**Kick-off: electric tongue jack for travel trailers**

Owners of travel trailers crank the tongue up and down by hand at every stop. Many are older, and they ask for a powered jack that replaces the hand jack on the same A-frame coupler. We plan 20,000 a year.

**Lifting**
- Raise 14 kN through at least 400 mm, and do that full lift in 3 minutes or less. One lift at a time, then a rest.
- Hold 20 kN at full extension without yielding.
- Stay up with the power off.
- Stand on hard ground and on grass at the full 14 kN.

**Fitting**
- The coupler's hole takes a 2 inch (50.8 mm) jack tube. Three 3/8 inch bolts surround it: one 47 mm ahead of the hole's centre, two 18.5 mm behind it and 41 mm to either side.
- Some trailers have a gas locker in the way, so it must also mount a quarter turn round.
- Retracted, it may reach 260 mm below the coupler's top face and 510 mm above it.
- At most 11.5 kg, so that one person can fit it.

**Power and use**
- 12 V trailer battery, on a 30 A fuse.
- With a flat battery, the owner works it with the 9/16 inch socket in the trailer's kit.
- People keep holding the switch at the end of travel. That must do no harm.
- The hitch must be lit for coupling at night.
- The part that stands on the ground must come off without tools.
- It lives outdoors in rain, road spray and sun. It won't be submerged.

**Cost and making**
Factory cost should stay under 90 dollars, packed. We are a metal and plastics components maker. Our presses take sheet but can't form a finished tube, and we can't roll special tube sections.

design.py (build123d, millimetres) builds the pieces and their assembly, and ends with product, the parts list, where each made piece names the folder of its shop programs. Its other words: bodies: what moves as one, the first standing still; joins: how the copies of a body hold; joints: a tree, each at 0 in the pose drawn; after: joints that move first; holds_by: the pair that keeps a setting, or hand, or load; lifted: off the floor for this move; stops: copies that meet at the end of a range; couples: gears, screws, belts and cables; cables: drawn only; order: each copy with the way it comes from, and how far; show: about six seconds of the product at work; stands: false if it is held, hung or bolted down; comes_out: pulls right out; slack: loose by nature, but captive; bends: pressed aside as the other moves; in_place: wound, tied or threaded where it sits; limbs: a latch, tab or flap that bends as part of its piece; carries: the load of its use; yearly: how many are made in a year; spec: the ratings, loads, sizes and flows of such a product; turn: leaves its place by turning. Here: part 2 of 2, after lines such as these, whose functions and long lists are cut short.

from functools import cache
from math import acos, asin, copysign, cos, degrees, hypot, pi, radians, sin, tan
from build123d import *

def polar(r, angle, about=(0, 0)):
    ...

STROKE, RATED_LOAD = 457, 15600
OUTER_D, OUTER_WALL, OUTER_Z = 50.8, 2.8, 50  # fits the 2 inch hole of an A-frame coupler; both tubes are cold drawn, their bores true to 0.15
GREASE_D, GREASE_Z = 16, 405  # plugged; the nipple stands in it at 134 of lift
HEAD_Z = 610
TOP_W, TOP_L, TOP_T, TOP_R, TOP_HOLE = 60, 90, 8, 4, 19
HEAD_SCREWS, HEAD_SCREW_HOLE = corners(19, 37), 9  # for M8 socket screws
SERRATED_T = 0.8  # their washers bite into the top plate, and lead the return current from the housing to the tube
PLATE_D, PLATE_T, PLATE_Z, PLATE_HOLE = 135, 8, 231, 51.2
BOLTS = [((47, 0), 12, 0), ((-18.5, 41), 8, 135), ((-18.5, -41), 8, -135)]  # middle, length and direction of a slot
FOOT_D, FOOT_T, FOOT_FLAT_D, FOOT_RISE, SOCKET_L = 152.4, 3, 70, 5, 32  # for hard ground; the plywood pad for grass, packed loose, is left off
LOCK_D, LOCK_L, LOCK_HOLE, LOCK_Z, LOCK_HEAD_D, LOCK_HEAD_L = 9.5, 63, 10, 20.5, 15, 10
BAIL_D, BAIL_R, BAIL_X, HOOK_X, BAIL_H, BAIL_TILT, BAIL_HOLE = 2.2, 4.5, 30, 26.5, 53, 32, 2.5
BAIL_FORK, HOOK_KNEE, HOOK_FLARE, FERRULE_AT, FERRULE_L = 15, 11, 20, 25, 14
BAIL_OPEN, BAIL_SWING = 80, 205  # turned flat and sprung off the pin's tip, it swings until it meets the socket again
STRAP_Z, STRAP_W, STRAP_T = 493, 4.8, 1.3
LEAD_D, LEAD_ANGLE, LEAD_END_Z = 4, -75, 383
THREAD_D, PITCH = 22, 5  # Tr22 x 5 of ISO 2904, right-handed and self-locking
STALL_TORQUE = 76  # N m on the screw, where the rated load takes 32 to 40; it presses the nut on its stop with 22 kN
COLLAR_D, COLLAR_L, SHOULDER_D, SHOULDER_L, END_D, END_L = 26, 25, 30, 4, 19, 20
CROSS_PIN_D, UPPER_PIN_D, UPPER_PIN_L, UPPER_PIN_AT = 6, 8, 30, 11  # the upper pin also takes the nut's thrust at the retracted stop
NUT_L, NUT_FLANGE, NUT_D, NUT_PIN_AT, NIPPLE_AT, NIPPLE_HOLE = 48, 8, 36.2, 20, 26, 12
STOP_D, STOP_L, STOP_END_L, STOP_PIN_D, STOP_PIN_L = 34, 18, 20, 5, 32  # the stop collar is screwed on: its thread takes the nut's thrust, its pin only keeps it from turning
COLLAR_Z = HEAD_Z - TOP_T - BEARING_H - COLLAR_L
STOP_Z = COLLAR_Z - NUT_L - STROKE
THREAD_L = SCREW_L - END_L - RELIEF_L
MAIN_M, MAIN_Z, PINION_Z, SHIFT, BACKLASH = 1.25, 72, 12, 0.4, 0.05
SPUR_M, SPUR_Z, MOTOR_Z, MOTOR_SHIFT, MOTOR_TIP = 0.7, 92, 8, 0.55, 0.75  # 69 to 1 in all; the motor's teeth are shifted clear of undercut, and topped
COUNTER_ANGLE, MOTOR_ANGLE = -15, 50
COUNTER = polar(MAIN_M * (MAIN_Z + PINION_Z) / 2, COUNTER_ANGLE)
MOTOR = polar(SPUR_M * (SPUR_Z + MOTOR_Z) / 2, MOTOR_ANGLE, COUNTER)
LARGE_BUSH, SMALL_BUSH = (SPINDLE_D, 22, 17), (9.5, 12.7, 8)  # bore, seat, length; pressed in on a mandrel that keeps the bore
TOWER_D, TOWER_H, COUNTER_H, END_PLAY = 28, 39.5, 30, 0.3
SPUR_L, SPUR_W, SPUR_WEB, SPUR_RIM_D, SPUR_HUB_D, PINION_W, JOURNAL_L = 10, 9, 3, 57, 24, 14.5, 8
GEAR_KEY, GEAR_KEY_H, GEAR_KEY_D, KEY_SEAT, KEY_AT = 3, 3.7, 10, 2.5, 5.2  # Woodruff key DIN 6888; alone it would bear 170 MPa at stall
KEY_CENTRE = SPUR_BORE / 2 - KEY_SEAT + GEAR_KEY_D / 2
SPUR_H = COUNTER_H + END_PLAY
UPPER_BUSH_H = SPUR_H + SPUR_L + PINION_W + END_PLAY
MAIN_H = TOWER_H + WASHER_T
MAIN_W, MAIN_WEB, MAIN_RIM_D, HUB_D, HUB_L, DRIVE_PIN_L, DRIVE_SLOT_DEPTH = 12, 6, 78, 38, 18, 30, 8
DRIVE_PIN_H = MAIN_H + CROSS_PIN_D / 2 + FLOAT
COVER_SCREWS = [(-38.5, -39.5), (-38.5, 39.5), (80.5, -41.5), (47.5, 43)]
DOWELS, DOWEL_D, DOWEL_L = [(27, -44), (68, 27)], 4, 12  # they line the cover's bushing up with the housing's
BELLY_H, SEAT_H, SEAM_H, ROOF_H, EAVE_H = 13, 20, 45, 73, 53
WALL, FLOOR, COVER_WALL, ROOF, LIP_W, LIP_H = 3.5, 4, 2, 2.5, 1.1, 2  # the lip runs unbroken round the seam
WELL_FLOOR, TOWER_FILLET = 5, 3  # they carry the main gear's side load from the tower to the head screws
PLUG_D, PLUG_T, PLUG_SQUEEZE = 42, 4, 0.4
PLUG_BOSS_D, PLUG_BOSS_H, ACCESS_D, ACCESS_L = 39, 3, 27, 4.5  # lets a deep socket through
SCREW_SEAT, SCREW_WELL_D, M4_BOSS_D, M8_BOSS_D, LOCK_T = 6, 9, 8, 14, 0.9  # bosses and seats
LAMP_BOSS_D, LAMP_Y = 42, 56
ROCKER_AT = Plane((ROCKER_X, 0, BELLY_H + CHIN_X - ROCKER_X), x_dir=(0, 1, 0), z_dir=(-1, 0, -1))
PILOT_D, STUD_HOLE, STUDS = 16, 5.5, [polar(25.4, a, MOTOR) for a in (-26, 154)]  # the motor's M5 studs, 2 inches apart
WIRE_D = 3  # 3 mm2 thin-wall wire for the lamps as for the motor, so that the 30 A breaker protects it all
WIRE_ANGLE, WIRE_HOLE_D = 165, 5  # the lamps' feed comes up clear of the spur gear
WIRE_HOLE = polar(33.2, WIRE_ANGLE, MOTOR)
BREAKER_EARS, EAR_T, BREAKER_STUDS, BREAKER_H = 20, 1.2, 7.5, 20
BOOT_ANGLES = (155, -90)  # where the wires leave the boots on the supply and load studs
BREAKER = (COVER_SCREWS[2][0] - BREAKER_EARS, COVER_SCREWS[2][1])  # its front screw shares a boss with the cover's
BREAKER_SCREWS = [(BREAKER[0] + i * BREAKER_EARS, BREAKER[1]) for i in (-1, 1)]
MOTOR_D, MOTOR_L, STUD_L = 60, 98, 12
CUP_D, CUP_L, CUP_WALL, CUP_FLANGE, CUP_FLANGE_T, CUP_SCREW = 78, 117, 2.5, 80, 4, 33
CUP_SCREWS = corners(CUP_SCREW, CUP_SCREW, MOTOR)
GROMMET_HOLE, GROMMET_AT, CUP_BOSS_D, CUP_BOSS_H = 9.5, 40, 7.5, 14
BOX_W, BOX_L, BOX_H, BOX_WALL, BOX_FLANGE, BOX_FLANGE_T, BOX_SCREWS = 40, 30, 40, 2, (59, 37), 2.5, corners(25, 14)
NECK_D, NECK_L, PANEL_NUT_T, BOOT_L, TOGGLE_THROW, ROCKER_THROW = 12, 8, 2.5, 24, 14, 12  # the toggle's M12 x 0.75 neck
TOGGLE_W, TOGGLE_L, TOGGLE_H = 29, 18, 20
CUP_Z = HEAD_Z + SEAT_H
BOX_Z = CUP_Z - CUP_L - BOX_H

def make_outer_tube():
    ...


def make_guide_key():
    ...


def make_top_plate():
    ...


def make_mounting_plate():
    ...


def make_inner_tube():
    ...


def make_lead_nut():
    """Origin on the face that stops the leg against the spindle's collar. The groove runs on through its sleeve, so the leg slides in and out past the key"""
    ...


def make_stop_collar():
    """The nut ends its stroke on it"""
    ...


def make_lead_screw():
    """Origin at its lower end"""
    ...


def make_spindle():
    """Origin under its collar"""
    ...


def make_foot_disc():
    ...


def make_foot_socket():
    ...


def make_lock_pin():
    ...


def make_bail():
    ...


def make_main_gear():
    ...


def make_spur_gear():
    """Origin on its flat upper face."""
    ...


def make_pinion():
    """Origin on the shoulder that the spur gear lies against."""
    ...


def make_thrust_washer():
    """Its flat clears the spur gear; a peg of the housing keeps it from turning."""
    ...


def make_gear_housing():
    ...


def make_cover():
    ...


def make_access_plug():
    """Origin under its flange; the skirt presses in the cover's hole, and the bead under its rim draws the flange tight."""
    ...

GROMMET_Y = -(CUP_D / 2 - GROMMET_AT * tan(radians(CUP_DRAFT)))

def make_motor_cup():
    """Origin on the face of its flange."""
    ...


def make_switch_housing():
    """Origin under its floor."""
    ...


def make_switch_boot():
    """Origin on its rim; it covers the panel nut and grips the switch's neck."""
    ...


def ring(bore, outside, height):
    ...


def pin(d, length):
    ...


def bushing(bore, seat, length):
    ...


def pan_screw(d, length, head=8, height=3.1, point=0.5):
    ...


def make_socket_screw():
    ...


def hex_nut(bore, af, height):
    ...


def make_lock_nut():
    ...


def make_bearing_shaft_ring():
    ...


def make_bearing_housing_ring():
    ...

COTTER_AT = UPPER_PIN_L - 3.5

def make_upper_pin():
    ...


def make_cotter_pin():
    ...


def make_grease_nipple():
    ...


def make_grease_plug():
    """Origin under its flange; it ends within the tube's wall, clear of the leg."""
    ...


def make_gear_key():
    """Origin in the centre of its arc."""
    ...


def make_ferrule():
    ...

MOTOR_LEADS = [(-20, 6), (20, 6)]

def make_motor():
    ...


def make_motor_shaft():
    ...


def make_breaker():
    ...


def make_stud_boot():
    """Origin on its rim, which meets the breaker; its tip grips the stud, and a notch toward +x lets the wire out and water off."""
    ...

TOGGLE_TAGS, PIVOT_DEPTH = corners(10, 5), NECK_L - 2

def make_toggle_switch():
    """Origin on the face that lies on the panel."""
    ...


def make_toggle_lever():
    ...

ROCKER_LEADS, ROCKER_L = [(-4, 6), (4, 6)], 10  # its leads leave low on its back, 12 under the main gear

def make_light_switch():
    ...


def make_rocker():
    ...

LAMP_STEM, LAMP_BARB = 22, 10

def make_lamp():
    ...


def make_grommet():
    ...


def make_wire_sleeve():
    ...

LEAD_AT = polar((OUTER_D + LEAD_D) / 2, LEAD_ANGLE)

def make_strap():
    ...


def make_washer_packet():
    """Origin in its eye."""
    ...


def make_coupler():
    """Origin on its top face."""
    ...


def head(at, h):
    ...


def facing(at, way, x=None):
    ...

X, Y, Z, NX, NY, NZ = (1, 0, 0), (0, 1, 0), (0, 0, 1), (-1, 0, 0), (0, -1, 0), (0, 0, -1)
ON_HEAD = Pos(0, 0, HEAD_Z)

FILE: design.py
ON_BAIL = Pos(0, 0, LOCK_Z) * Rot(-BAIL_TILT, 0, 0)
ON_ROCKER = ON_HEAD * ROCKER_AT.location
ON_LAMPS = [facing((0, s * LAMP_Y, HEAD_Z + SEAT_H), (0, s, 0), X) for s in (-1, 1)]
PACKET_AT = (*BOLTS[1][0], PLATE_Z - 14)
PIVOT = (*MOTOR, BOX_Z + BOX_WALL - PIVOT_DEPTH)
MOTOR_PHASE = MOTOR_ANGLE + 180 + 180 / MOTOR_Z + MOTOR_ANGLE * SPUR_Z / MOTOR_Z

if __name__ == "__main__":
    large, small, lamp, m8, m5_nut, stud_boot = bushing(*LARGE_BUSH), bushing(*SMALL_BUSH), make_lamp(), make_socket_screw(), make_lock_nut(), make_stud_boot()
    m4_lock, serrated, nut_pin, dowel = ring(4.1, 7.6, LOCK_T), ring(8.4, 13, SERRATED_T), pin(CROSS_PIN_D, 10), pin(DOWEL_D, DOWEL_L)
    m4x16, m4x12, m4x10, tapping = pan_screw(4, 16), pan_screw(4, 12), pan_screw(4, 10), pan_screw(3.9, 13, 7.4, 3.2, 3.1)
    assembly = Compound(children=[
        Pos(0, 0, OUTER_Z) * make_outer_tube(),  # Outer tube-1
        Pos(0, 0, OUTER_Z) * make_guide_key(),  # Guide key-1
        facing((0, OUTER_D / 2, GREASE_Z), Y) * make_grease_plug(),  # Grease plug-1
        Pos(0, 0, HEAD_Z - TOP_T) * make_top_plate(),  # Top plate-1
        Pos(0, 0, PLATE_Z) * make_mounting_plate(),  # Mounting plate-1
        Pos(0, 0, FOOT_T) * make_inner_tube(),  # Inner tube-1
        Pos(0, 0, COLLAR_Z) * make_lead_nut(),  # Lead nut-1
        *[facing((s * 12, 0, COLLAR_Z - NUT_PIN_AT), (s, 0, 0)) * nut_pin for s in (-1, 1)],  # Nut pin
        facing((0, NUT_D / 2, COLLAR_Z - NIPPLE_AT), Y) * make_grease_nipple(),  # Grease nipple-1
        Pos(0, 0, STOP_Z - STOP_END_L) * make_lead_screw(),  # Lead screw-1
        Pos(0, 0, STOP_Z - STOP_L) * make_stop_collar(),  # Stop collar-1
        facing((-STOP_PIN_L / 2, 0, STOP_Z - STOP_L / 2), X) * pin(STOP_PIN_D, STOP_PIN_L),  # Stop pin-1
        Pos(0, 0, COLLAR_Z) * make_spindle(),  # Spindle-1
        facing((-COLLAR_D / 2, 0, COLLAR_Z + UPPER_PIN_AT), X, Y) * make_upper_pin(),  # Upper pin-1
        facing((COTTER_AT - COLLAR_D / 2, 0, COLLAR_Z + UPPER_PIN_AT), Y, X) * make_cotter_pin(),  # Cotter pin-1
        Pos(0, 0, COLLAR_Z + COLLAR_L) * make_bearing_shaft_ring(),  # Bearing shaft ring-1
        Pos(0, 0, HEAD_Z - TOP_T - 3.5) * make_bearing_housing_ring(),  # Bearing housing ring-1
        Pos(0, 0, 0) * make_foot_disc(),  # Foot disc-1
        Pos(0, 0, FOOT_T) * make_foot_socket(),  # Foot socket-1
        ON_BAIL * facing((-OUTER_D / 2, 0, 0), X, Y) * make_lock_pin(),  # Lock pin-1
        ON_BAIL * make_bail(),  # Bail-1
        ON_BAIL * Pos(-BAIL_X, 0, FERRULE_AT) * make_ferrule(),  # Ferrule-1
        ON_HEAD * make_gear_housing(),  # Gear housing-1
        *[facing(head(at, -TOP_T), NZ) * serrated for at in HEAD_SCREWS],  # Serrated washer
        *[facing(head(at, -TOP_T - SERRATED_T), NZ) * m8 for at in HEAD_SCREWS],  # Head screw
        *[Pos(0, 0, HEAD_Z + h) * large for h in (0.5, TOWER_H - LARGE_BUSH[2])],  # Large bushing
        *[Pos(head(COUNTER, h)) * small for h in (COUNTER_H - SMALL_BUSH[2], UPPER_BUSH_H)],  # Small bushing
        Pos(0, 0, HEAD_Z + TOWER_H) * make_thrust_washer(),  # Thrust washer-1
        facing((-DRIVE_PIN_L / 2, 0, HEAD_Z + DRIVE_PIN_H), X) * pin(CROSS_PIN_D, DRIVE_PIN_L),  # Drive pin-1
        Pos(0, 0, HEAD_Z + MAIN_H) * make_main_gear(),  # Main gear-1
        Pos(head(COUNTER, SPUR_H + SPUR_L)) * make_pinion(),  # Pinion-1
        Pos(head(COUNTER, SPUR_H + SPUR_L)) * Pos(KEY_CENTRE, 0, -KEY_AT) * make_gear_key(),  # Gear key-1
        Pos(head(COUNTER, SPUR_H + SPUR_L)) * make_spur_gear(),  # Spur gear-1
        *[Pos(head(at, SEAM_H - DOWEL_L / 2)) * dowel for at in DOWELS],  # Dowel
        ON_HEAD * make_cover(),  # Cover-1
        *[Pos(head(at, SEAM_H + SCREW_SEAT)) * m4_lock for at in COVER_SCREWS],  # Lock washer
        *[Pos(head(at, SEAM_H + SCREW_SEAT + LOCK_T)) * m4x16 for at in COVER_SCREWS],  # Cover screw
        Pos(0, 0, HEAD_Z + ROOF_H + PLUG_BOSS_H - PLUG_SQUEEZE) * make_access_plug(),  # Access plug-1
        Pos(*MOTOR, CUP_Z) * make_motor(),  # Motor-1
        Pos(*MOTOR, CUP_Z) * Rot(0, 0, MOTOR_PHASE) * make_motor_shaft(),  # Motor shaft-1
        *[Pos(*at, CUP_Z + FLOOR) * m5_nut for at in STUDS],  # Motor nut
        Pos(*WIRE_HOLE, CUP_Z + FLOOR) * make_wire_sleeve(),  # Wire sleeve-1
        Pos(*MOTOR, CUP_Z) * make_motor_cup(),  # Motor cup-1
        *[facing((*at, CUP_Z - CUP_FLANGE_T), NZ) * m4_lock for at in CUP_SCREWS],  # Lock washer
        *[facing((*at, CUP_Z - CUP_FLANGE_T - LOCK_T), NZ) * m4x12 for at in CUP_SCREWS],  # Cup screw
        facing((MOTOR[0], MOTOR[1] + GROMMET_Y, CUP_Z - GROMMET_AT), NY, X) * make_grommet(),  # Grommet-1
        Pos(*MOTOR, BOX_Z) * make_switch_housing(),  # Switch housing-1
        *[Pos(MOTOR) * facing((*at, BOX_Z + BOX_H - BOX_FLANGE_T), NZ) * tapping for at in BOX_SCREWS],  # Switch housing screw
        Pos(*MOTOR, BOX_Z + BOX_WALL) * make_toggle_switch(),  # Toggle switch-1
        Pos(PIVOT) * make_toggle_lever(),  # Toggle lever-1
        Pos(*MOTOR, BOX_Z - PANEL_NUT_T) * hex_nut(NECK_D, 15, PANEL_NUT_T),  # Panel nut-1
        Pos(*MOTOR, BOX_Z) * make_switch_boot(),  # Switch boot-1
        Pos(head(BREAKER, BELLY_H)) * make_breaker(),  # Circuit breaker-1
        *[Pos(head((BREAKER[0] + s * BREAKER_STUDS, BREAKER[1]), BELLY_H - BREAKER_H)) * Rot(0, 0, a) * stud_boot for s, a in zip((-1, 1), BOOT_ANGLES)],  # Stud boot
        *[facing(head(at, BELLY_H - EAR_T), NZ) * m4_lock for at in BREAKER_SCREWS],  # Lock washer
        *[facing(head(at, BELLY_H - EAR_T - LOCK_T), NZ) * m4x10 for at in BREAKER_SCREWS],  # Breaker screw
        *[place * lamp for place in ON_LAMPS],  # Lamp
        ON_ROCKER * make_light_switch(),  # Light switch-1
        ON_ROCKER * Rot(-ROCKER_THROW, 0, 0) * make_rocker(),  # Light rocker-1
        Pos(0, 0, STRAP_Z) * make_strap(),  # Wire strap-1
        Pos(PACKET_AT) * Rot(0, 0, 135) * Rot(0, -17, 0) * Rot(0, 0, 65) * make_washer_packet(),  # Washer packet-1
        Pos(0, 0, PLATE_Z) * make_coupler(),  # Coupler-1
    ])


def made(name, material, finish, **more):
    return {name: {"folder": name.lower().replace(" ", "_"), "material": material, "finish": finish, **more}}


def bought(name, what, finish="zinc steel", **more):
    return {name: {"bought": what, "finish": finish, **more}}

def thread(male, d, pitch, z0, z1, at=(0, 0)):
    return {"male": male, "d": d, "pitch": pitch, "from": [*at, z0], "to": [*at, z1]}


def copies(name, first, last):
    return [f"{name}-{k}" for k in range(first, last + 1)]


def put(names, way=Z, travel=40, **more):
    return {"put": [names] if isinstance(names, str) else names, "from": list(way), "travel": travel, **more}


def wire(d, colour, *points):
    return {"d": d, "finish": f"{colour} plastic", "through": [["head", list(at), list(way)] for at, way in points]}


def in_cup(r, angle, z):
    return (*polar(r, angle, MOTOR), z)


def to_toggle(side, tag):
    """Up from a drip loop into the grommet, down beside the motor and through the cup's floor"""
    x, y, z = MOTOR[0] + side * WIRE_D / 2, MOTOR[1], CUP_Z - GROMMET_AT
    return [((x, y + GROMMET_Y - 8, z - 3), Y), ((x, y + GROMMET_Y - 3, z), Y), ((x, y + GROMMET_Y + 2.5, z), Y), ((x, y - 32.2, z - 6), NZ), ((x, y - 32.2, CUP_Z - MOTOR_L), NZ),
            ((x + side * 4, y - 18, CUP_Z - CUP_L + 11), Y), ((*tag[:2], CUP_Z - CUP_L + 4), NZ), (tag, NZ)]


def tag_of(place, at, depth):
    return tuple((place * Pos(*at, -depth)).position)

SUPPLY_STUD, LOAD_STUD = [head((BREAKER[0] + s * BREAKER_STUDS, BREAKER[1]), BELLY_H - BREAKER_H - 5) for s in (-1, 1)]
SUPPLY_EXIT, LOAD_EXIT = [(*polar(8, a, stud), stud[2]) for a, stud in zip(BOOT_ANGLES, (SUPPLY_STUD, LOAD_STUD))]  # just outside the boots' notches
TO_SUPPLY = (*polar(-1, BOOT_ANGLES[0]), 0)
TOGGLE_AT = [(MOTOR[0] + x, MOTOR[1] + y, BOX_Z + BOX_WALL + TOGGLE_H + 7) for x, y in TOGGLE_TAGS]
ROCKER_TAGS = [tag_of(ON_ROCKER, at, ROCKER_L + 1) for at in ROCKER_LEADS]
LAMP_TAGS = [[tag_of(place, (x, 0), LAMP_STEM + 5) for x in (-4, 4)] for place in ON_LAMPS]
WELL_H, DECK_H = WELL_FLOOR + 4, SEAT_H + FLOOR + 2  # in the housing the wires lie low, out of the gears' reach
EARTH_STUD = head(polar(4.5, 150, STUDS[1]), DECK_H)
TO_EARTH = [(head((23, 24), DECK_H - 6), (1, 0.3, 1)), (head((36, 29), DECK_H), X), (EARTH_STUD, (2, -1, 0))]
CABLES = [
    {"d": 1.2, "finish": "black plastic", "through": [["head", [*polar(66, 108), PLATE_Z + PLATE_T], Z], ["head", [*polar(61, 106), PLATE_Z + 31], NY],
                                                      ["head", [*BOLTS[1][0], PLATE_Z], NZ], ["packet", PACKET_AT, NZ]]},  # ties the packet to a slot
    wire(LEAD_D, "black", ((35, LEAD_AT[1], LEAD_END_Z - 4), NX), ((*LEAD_AT, LEAD_END_Z + 8), Z), ((*LEAD_AT, STRAP_Z), Z), ((*LEAD_AT, HEAD_Z - 32), Z),
         ((24, -31, HEAD_Z - 19), X), (SUPPLY_EXIT, TO_SUPPLY), (SUPPLY_STUD, TO_SUPPLY)),  # the 30 A in-line fuse, packed loose to go at the battery, is left off
    wire(WIRE_D, "red", (LOAD_STUD, NY), (LOAD_EXIT, NY), ((LOAD_EXIT[0], LOAD_EXIT[1] - 7.5, LOAD_EXIT[2] - 7.5), NZ), ((*LOAD_EXIT[:2], LOAD_EXIT[2] - 15), Y),
         *to_toggle(-1, TOGGLE_AT[0])),  # turns back under the boot
    wire(WIRE_D, "white", (head(BREAKER_SCREWS[1], BELLY_H - 4), NZ), (head(BREAKER_SCREWS[1], -4), NZ), *to_toggle(1, TOGGLE_AT[2])),  # return, by housing, serrated washers, tube and plate to the trailer's frame
    *[wire(WIRE_D, "blue", (tag, Z), ((*tag[:2], CUP_Z - CUP_L + 4), Z), ((MOTOR[0] + x, MOTOR[1] + y, CUP_Z - MOTOR_L - 1.5), Z))
      for tag, (x, y) in zip(TOGGLE_AT[1::2], MOTOR_LEADS)],
    wire(WIRE_D, "red", (TOGGLE_AT[0], Z), (in_cup(12, 180, CUP_Z - CUP_L + 2), Z), (in_cup(24, WIRE_ANGLE, CUP_Z - CUP_L + 9), NX), ((*WIRE_HOLE, CUP_Z - MOTOR_L), Z),
         (head(WIRE_HOLE, SEAT_H - 2), Z), (head(WIRE_HOLE, DECK_H), Z), (head((30, 20), DECK_H), (-1, 0, -0.5)), (head((16, 18), WELL_H), NX), (head((0, 21), WELL_H), NX),
         (head((-20, 11), WELL_H + 4), (-1, -1, 1)), (head((-23, 5), DECK_H), Z), (ROCKER_TAGS[1], (-1, 0, -1))),
    wire(WIRE_D, "yellow", (ROCKER_TAGS[0], (1, 0, 1)), (head((-23, -8), DECK_H), NZ), (head((-18, -16), WELL_H + 8), (1, -1, 0)), (LAMP_TAGS[0][0], NY)),
    wire(WIRE_D, "yellow", (ROCKER_TAGS[0], (1, 0, 1)), (head((-23, -4), DECK_H), NZ), (head((-23, 2), WELL_H + 10), Y), (head((-15, 18), WELL_H + 8), (1, 1, 0)), (LAMP_TAGS[1][0], Y)),
    wire(WIRE_D, "white", (LAMP_TAGS[0][1], Y), (head((20, -11), WELL_H), Y), (head((21, 11), WELL_H), Y), *TO_EARTH),
    wire(WIRE_D, "white", (LAMP_TAGS[1][1], NY), *TO_EARTH),
]


PAINT, MOTOR_NAME, TOGGLE_NAME = "#dcdcd8 paint", "permanent-magnet DC motor 12 V 340 W, 0.7 N m at 28 A, stalls at 1.3 N m, 3 minute duty, flying leads, hardened 8-tooth shaft, interference suppression", "toggle switch DPDT (on)-off-(on) 12 V 30 A, breaks 60 A, reversing"
HARD = "bearing steel 100Cr6"
ROCKER_NAME, BEARING_NAME = "round rocker switch 20 mm with flying leads, 12 V 20 A", "thrust ball bearing 51203"
RATIO = SPUR_Z / MOTOR_Z * MAIN_Z / PINION_Z
MOTOR_TURN = STROKE / PITCH * 360 * RATIO

product = {
    "name": "Electric trailer tongue jack",
    "yearly": 20000,
    "pieces": {
        **made("Outer tube", "structural steel S355", PAINT),
        **made("Guide key", "structural steel S355", PAINT),
        **made("Top plate", "structural steel S355", PAINT),
        **made("Mounting plate", "structural steel S355", PAINT),
        **made("Inner tube", "structural steel S355", "zinc steel"),
        **made("Lead nut", "ductile iron", "steel", threads=[thread(False, THREAD_D, PITCH, 0, -NUT_L)]),
        **made("Lead screw", "steel C45", "steel", threads=[thread(True, THREAD_D, PITCH, 0, THREAD_L)]),
        **made("Stop collar", "structural steel S355", "steel", threads=[thread(False, THREAD_D, PITCH, 0, STOP_L)]),
        **made("Spindle", "alloy steel 42CrMo4", "steel"),
        **made("Foot disc", "structural steel S355", "zinc steel"),
        **made("Foot socket", "structural steel S355", "zinc steel"),
        **made("Lock pin", "cold-heading steel C10C", "zinc steel"),
        **made("Bail", "stainless spring steel 301", "stainless steel", flexible=True),
        **made("Gear housing", "aluminium A380", PAINT),
        **made("Cover", "aluminium A380", PAINT),
        **made("Thrust washer", "steel C45", "steel"),
        **made("Main gear", "sintered steel", "steel"),
        **made("Spur gear", "sintered steel", "steel"),
        **made("Pinion", "case-hardening steel 16MnCr5", "steel"),
        **made("Access plug", "rubber CR", "black rubber"),  # bears grease as well as weather
        **made("Motor cup", "ASA", "#dcdcd8 plastic"),
        **made("Switch housing", "ASA", "#dcdcd8 plastic"),
        **made("Switch boot", "rubber EPDM", "black rubber"),
        **bought("Large bushing", "oil-filled sintered bronze bushing 17 x 22 x 17", "bronze", material="sintered bronze"),
        **bought("Small bushing", "oil-filled sintered bronze bushing 3/8 x 1/2 x 5/16 inch", "bronze", material="sintered bronze"),
        **bought("Nut pin", "ISO2338 6x10"),
        **bought("Dowel", "ISO2338 4x12"),
        **bought("Stop pin", "hardened dowel pin ISO 8734 5 x 32", "steel", material=HARD),
        **bought("Drive pin", "hardened dowel pin ISO 8734 6 x 30", "steel", material=HARD),
        **bought("Upper pin", "clevis pin ISO 2341 B 8 x 30, hardened to 45 HRC", "blackened steel", material="alloy steel 42CrMo4"),
        **bought("Cotter pin", "split pin ISO 1234 2 x 12", material="steel"),
        **bought("Grease nipple", "flush grease nipple DIN 3405 A, M6 x 1", material="steel", threads=[thread(True, 6, 1, 0, -5.5)]),  # a ball head has no room; its pointed nozzle is packed loose
        **bought("Grease plug", "flanged push-in plug for a 16 mm hole", "black rubber", material="rubber CR"),
        **bought("Bearing shaft ring", BEARING_NAME, "steel", material="steel"),
        **bought("Bearing housing ring", BEARING_NAME, "steel", material="steel"),
        **bought("Ferrule", "crimp ferrule for two 2.2 mm wires", "stainless steel", material="stainless steel 304"),
        **bought("Gear key", "Woodruff key DIN 6888 3 x 3.7, hardened to 45 HRC", "steel", material="alloy steel 42CrMo4"),
        **bought("Head screw", "ISO4762 M8x25"),  # with a locking patch
        **bought("Serrated washer", "serrated safety washer M8, 8.4 x 13 x 0.8", material="spring steel"),
        **bought("Lock washer", "spring lock washer DIN 127 M4", material="steel"),
        **bought("Cover screw", "ISO7045 M4x16"),
        **bought("Cup screw", "ISO7045 M4x12"),
        **bought("Breaker screw", "ISO7045 M4x10"),
        **bought("Switch housing screw", "TAPPING 3.9x13"),
        **bought("Motor nut", "ISO7040 M5"),
        **bought("Motor", MOTOR_NAME, grams=1250, threads=[thread(True, 5, 0.8, 0, STUD_L, (x - MOTOR[0], y - MOTOR[1])) for x, y in STUDS]),  # a choke in each lead and 4.7 nF from each brush to its can, which the studs earth
        **bought("Motor shaft", MOTOR_NAME, "steel", material="hardened shaft steel"),
        **bought("Toggle switch", TOGGLE_NAME, "black plastic", grams=30, threads=[thread(True, NECK_D, 0.75, 0, -NECK_L)]),
        **bought("Toggle lever", TOGGLE_NAME, "chrome", grams=3),
        **bought("Panel nut", "panel nut M12 x 0.75", material="brass", threads=[thread(False, NECK_D, 0.75, 0, PANEL_NUT_T)]),
        **bought("Circuit breaker", "self-resetting circuit breaker (thermal fuse) 12 V 30 A", grams=30),
        **bought("Stud boot", "terminal boot for an M5 stud, side entry", "black rubber", material="rubber EPDM"),
        **bought("Lamp", "domed snap-in panel lamp 12 V 3 W, frosted lens", "white plastic", material="PC", grams=20),
        **bought("Light switch", ROCKER_NAME, "black plastic", material="PA6", grams=4),
        **bought("Light rocker", ROCKER_NAME, "black plastic", material="PA6", grams=1),
        **bought("Grommet", "two-wire grommet for a 9.5 mm hole", "black rubber", material="rubber"),
        **bought("Wire sleeve", "sleeve grommet for a 5 mm hole", "black rubber", material="rubber"),
        **bought("Wire strap", "cable tie 4.8 x 200", "black plastic", material="PA6", flexible=True),
        **bought("Washer packet", "tag packet of three serrated lock washers 3/8 inch", "white plastic", grams=8),
        **bought("Coupler", "the trailer's A-frame coupler, 2 inch ball", "grey paint", material="steel", prop=True),  # the trailer hangs on three bolts of its own, which are left off
    },
    "bodies": {
        "leg": ["Inner tube-1", "Lead nut-1", "Nut pin-1", "Nut pin-2", "Grease nipple-1"],
        "foot": ["Foot disc-1", "Foot socket-1"],
        "lock pin": ["Lock pin-1"],
        "bail": ["Bail-1", "Ferrule-1"],
        "head": ["Outer tube-1", "Guide key-1", "Grease plug-1", "Top plate-1", "Mounting plate-1", "Bearing housing ring-1", "Gear housing-1", "Cover-1", "Access plug-1", "Thrust washer-1",
                 "Motor-1", "Motor cup-1", "Grommet-1", "Wire sleeve-1", "Switch housing-1", "Toggle switch-1", "Toggle lever-1", "Panel nut-1", "Switch boot-1", "Circuit breaker-1",
                 "Light switch-1", "Wire strap-1", "Coupler-1", *copies("Lock washer", 1, 10),
                 *[c for name in ("Head screw", "Serrated washer", "Cover screw", "Cup screw", "Switch housing screw") for c in copies(name, 1, 4)],
                 *[c for name in ("Large bushing", "Small bushing", "Motor nut", "Breaker screw", "Lamp", "Dowel", "Stud boot") for c in copies(name, 1, 2)]],
        "screw": ["Spindle-1", "Lead screw-1", "Stop collar-1", "Stop pin-1", "Upper pin-1", "Cotter pin-1", "Bearing shaft ring-1", "Drive pin-1", "Main gear-1"],
        "countershaft": ["Pinion-1", "Gear key-1", "Spur gear-1"],
        "rotor": ["Motor shaft-1"],
        "rocker": ["Light rocker-1"],
        "packet": ["Washer packet-1"],
    },
    "joins": [
        ["Top plate-1", "Outer tube-1", "weld"], ["Mounting plate-1", "Outer tube-1", "weld"], ["Foot socket-1", "Foot disc-1", "weld"],  # MIG fillets of 3, whose beads are not drawn
        ["Guide key-1", "Outer tube-1", "weld"],  # a butt seam from outside, on a copper mandrel that keeps the bore round and clear
        ["Spur gear-1", "Pinion-1", "press"], ["Grease plug-1", "Outer tube-1", "press"],
        *[[c, "Lead nut-1", "press"] for c in copies("Nut pin", 1, 2)],
        ["Stop pin-1", "Lead screw-1", "press"], *[[c, "Gear housing-1", "snap"] for c in ("Lamp-1", "Lamp-2", "Wire sleeve-1")],
        *[[c, "Gear housing-1", "press"] for c in ("Large bushing-1", "Large bushing-2", "Small bushing-1", "Dowel-1", "Dowel-2")],
        ["Small bushing-2", "Cover-1", "press"], ["Light switch-1", "Gear housing-1", "snap"],
        ["Access plug-1", "Cover-1", "snap"],  # it is pulled out to crank the spindle by hand
        ["Grommet-1", "Motor cup-1", "snap"], ["Switch boot-1", "Toggle switch-1", "press"], ["Wire strap-1", "Outer tube-1", "tie"],
        ["Ferrule-1", "Bail-1", "crimp"],
        *[[c, "Circuit breaker-1", "press"] for c in copies("Stud boot", 1, 2)],
    ],
    "joints": [
        {"name": "lift", "type": "slide", "on": "leg", "moves": "head", "at": [0, 0, OUTER_Z], "axis": Z, "range": [0, STROKE]},
        {"name": "motor", "type": "hinge", "on": "head", "moves": "rotor", "at": [*MOTOR, CUP_Z], "axis": Z, "range": [0, MOTOR_TURN]},
        {"name": "countershaft", "type": "hinge", "on": "head", "moves": "countershaft", "at": head(COUNTER, SPUR_H), "axis": Z},
        {"name": "screw", "type": "hinge", "on": "head", "moves": "screw", "at": [0, 0, HEAD_Z], "axis": Z},
        {"name": "light switch", "type": "hinge", "on": "head", "moves": "rocker", "at": tuple(ON_ROCKER.position), "axis": Y,
         "range": [0, 2 * ROCKER_THROW], "holds_by": ["Light switch-1", "Light rocker-1"]},
        {"name": "bail", "type": "hinge", "on": "lock pin", "moves": "bail", "at": [-BAIL_X, 0, LOCK_Z], "axis": (0, *polar(1, 180 - BAIL_TILT)),
         "range": [0, BAIL_SWING], "after": {"lock pin.turn": 90 - BAIL_TILT}, "holds_by": ["Bail-1", "Lock pin-1"]},
        {"name": "lock pin", "type": "turn-slide", "on": "leg", "moves": "lock pin", "at": [0, 0, LOCK_Z], "axis": NX,
         "range": {"slide": [0, LOCK_L], "turn": [0, 100 - BAIL_TILT]},
         "after": {"bail": BAIL_OPEN}, "comes_out": True},
        {"name": "foot", "type": "slide", "on": "leg", "moves": "foot", "at": [0, 0, FOOT_T], "axis": NZ, "range": [0, SOCKET_L],
         "after": {"bail": BAIL_OPEN, "lock pin.slide": LOCK_L}, "comes_out": True, "lifted": True, "holds_by": ["Lock pin-1", "Foot socket-1"]},
        {"name": "packet", "type": "ball", "on": "head", "moves": "packet", "at": PACKET_AT, "axis": Z, "slack": True},
    ],
    "couples": [
        {"follows": "countershaft", "drive": "motor", "ratio": -MOTOR_Z / SPUR_Z, "between": ["Spur gear-1", "Motor shaft-1"]},
        {"follows": "screw", "drive": "countershaft", "ratio": -PINION_Z / MAIN_Z, "between": ["Main gear-1", "Pinion-1"]},
        {"follows": "lift", "drive": "screw", "ratio": PITCH / 360, "between": ["Lead nut-1", "Lead screw-1"]},
    ],
    "stops": [{"joint": "lift", "at": 0, "between": ["Lead nut-1", "Spindle-1"]}, {"joint": "lift", "at": STROKE, "between": ["Lead nut-1", "Stop collar-1"]},
              {"joint": "lock pin.slide", "at": 0, "between": ["Lock pin-1", "Foot socket-1"]}, {"joint": "foot", "at": 0, "between": ["Foot disc-1", "Inner tube-1"]}],
    "bends": [["Bail-1", c] for c in ("Lock pin-1", "Foot socket-1")],
    "limbs": [{"name": "toggle", "of": "Switch boot-1", "box": [[-6, -6, -BOOT_L - 1], [6, 6, -NECK_L - 0.5]], "at": PIVOT, "axis": Y,
               "range": [-TOGGLE_THROW, TOGGLE_THROW], "with": ["Toggle lever-1"]}],
    "order": [
        {"group": "leg", "steps": [
            put("Lead screw-1"), put("Spindle-1"), put("Upper pin-1", NX), {"put": ["Cotter pin-1"], "in_place": "opened"},
            put("Lead nut-1", NZ, 570), put("Stop collar-1", NZ), put("Stop pin-1", X), put("Inner tube-1", NZ, 560),
            put("Nut pin-1", NX), put("Nut pin-2", X), put("Grease nipple-1", Y), put(["Bearing shaft ring-1", "Bearing housing ring-1"], Z, 100)]},
        {"group": "switch", "steps": [
            put("Switch housing-1"), put(["Toggle switch-1", "Toggle lever-1"], Z, 70), put("Panel nut-1", NZ), put("Switch boot-1", NZ)]},
        {"group": "head", "steps": [
            put("Gear housing-1"), put("Large bushing-1", NZ), put(["Large bushing-2", "Small bushing-1", "Dowel-1", "Dowel-2"]),
            put(["Motor-1", "Motor shaft-1"], NZ), put(copies("Motor nut", 1, 2)), put("Wire sleeve-1"), put("Lamp-1", NY), put("Lamp-2", Y),
            put(["Light switch-1", "Light rocker-1"], (-1, 0, -1)), put("Circuit breaker-1", NZ), put(copies("Lock washer", 9, 10), NZ), put(copies("Breaker screw", 1, 2), NZ),
            put("Motor cup-1", NZ, 120), put("Grommet-1", NY), put(copies("Lock washer", 5, 8), NZ), put(copies("Cup screw", 1, 4), NZ),
            put("@switch", NZ), put(copies("Switch housing screw", 1, 4), NZ), put(copies("Stud boot", 1, 2), NZ)]},
        {"group": "countershaft", "steps": [put("Pinion-1"), put("Gear key-1", X), put("Spur gear-1", NZ)]},
        {"group": "cover", "steps": [put("Cover-1"), put("Small bushing-2", NZ)]},
        {"group": "foot", "steps": [put("Foot disc-1"), put("Foot socket-1")]},
        put("Outer tube-1"), put("Guide key-1", NY), put("Mounting plate-1", NZ, 200), put("Top plate-1"),
        put("@leg", NZ, 650), put("Grease plug-1", Y),  # with the drive pin drawn, the leg comes out the same way
        put("@head", Z, 90), put(copies("Serrated washer", 1, 4), NZ), put(copies("Head screw", 1, 4), NZ), put("Thrust washer-1"),
        {"put": ["Drive pin-1"], "path": [[30, 0, 0], [0, 0, 40]]}, put("@countershaft"), put("Main gear-1"), put("@cover"),
        put(copies("Lock washer", 1, 4)), put(copies("Cover screw", 1, 4)), put("Access plug-1"),
        {"put": ["Wire strap-1"], "in_place": "tied"}, put("Coupler-1", NZ, 280), put("Washer packet-1", NZ), put("@foot", NZ), put("Lock pin-1", NX, 80),
        put("Bail-1", (0, *polar(1, 90 - BAIL_TILT)), 80), put("Ferrule-1", NX),
    ],
    "show": [{"light": True, "move": {"light switch": 2 * ROCKER_THROW, "toggle": TOGGLE_THROW}, "seconds": 0.6},
             {"move": {"motor": MOTOR_TURN}, "seconds": 2.6, "steady": True},
             {"move": {"toggle": -TOGGLE_THROW}, "seconds": 0.5},
             {"move": {"motor": 0}, "seconds": 2.2, "steady": True},
             {"move": {"toggle": 0}, "seconds": 0.3}],
    "cables": CABLES,
    "stands": False,  # it is bolted to the trailer, which holds it upright
    "carries": [{"on": ["Mounting plate-1"], "newtons": RATED_LOAD}],
    "spec": {"volts": 12, "watts": 340, "size": [None, None, 690], "grams": 10000, "loads": [{"joint": "screw", "newton_metres": STALL_TORQUE}],
             "flows": [{"of": "grease", "in": [0, NUT_D / 2 + 2, COLLAR_Z - NIPPLE_AT], "out": [0, THREAD_D / 2 + 0.8, COLLAR_Z - NIPPLE_AT], "bore": 1.5}],
             "work": [{"drive": "motor", "by": "motor", "out": "lift", "travel": STROKE, "newtons": RATED_LOAD, "rated": 700}]},
}
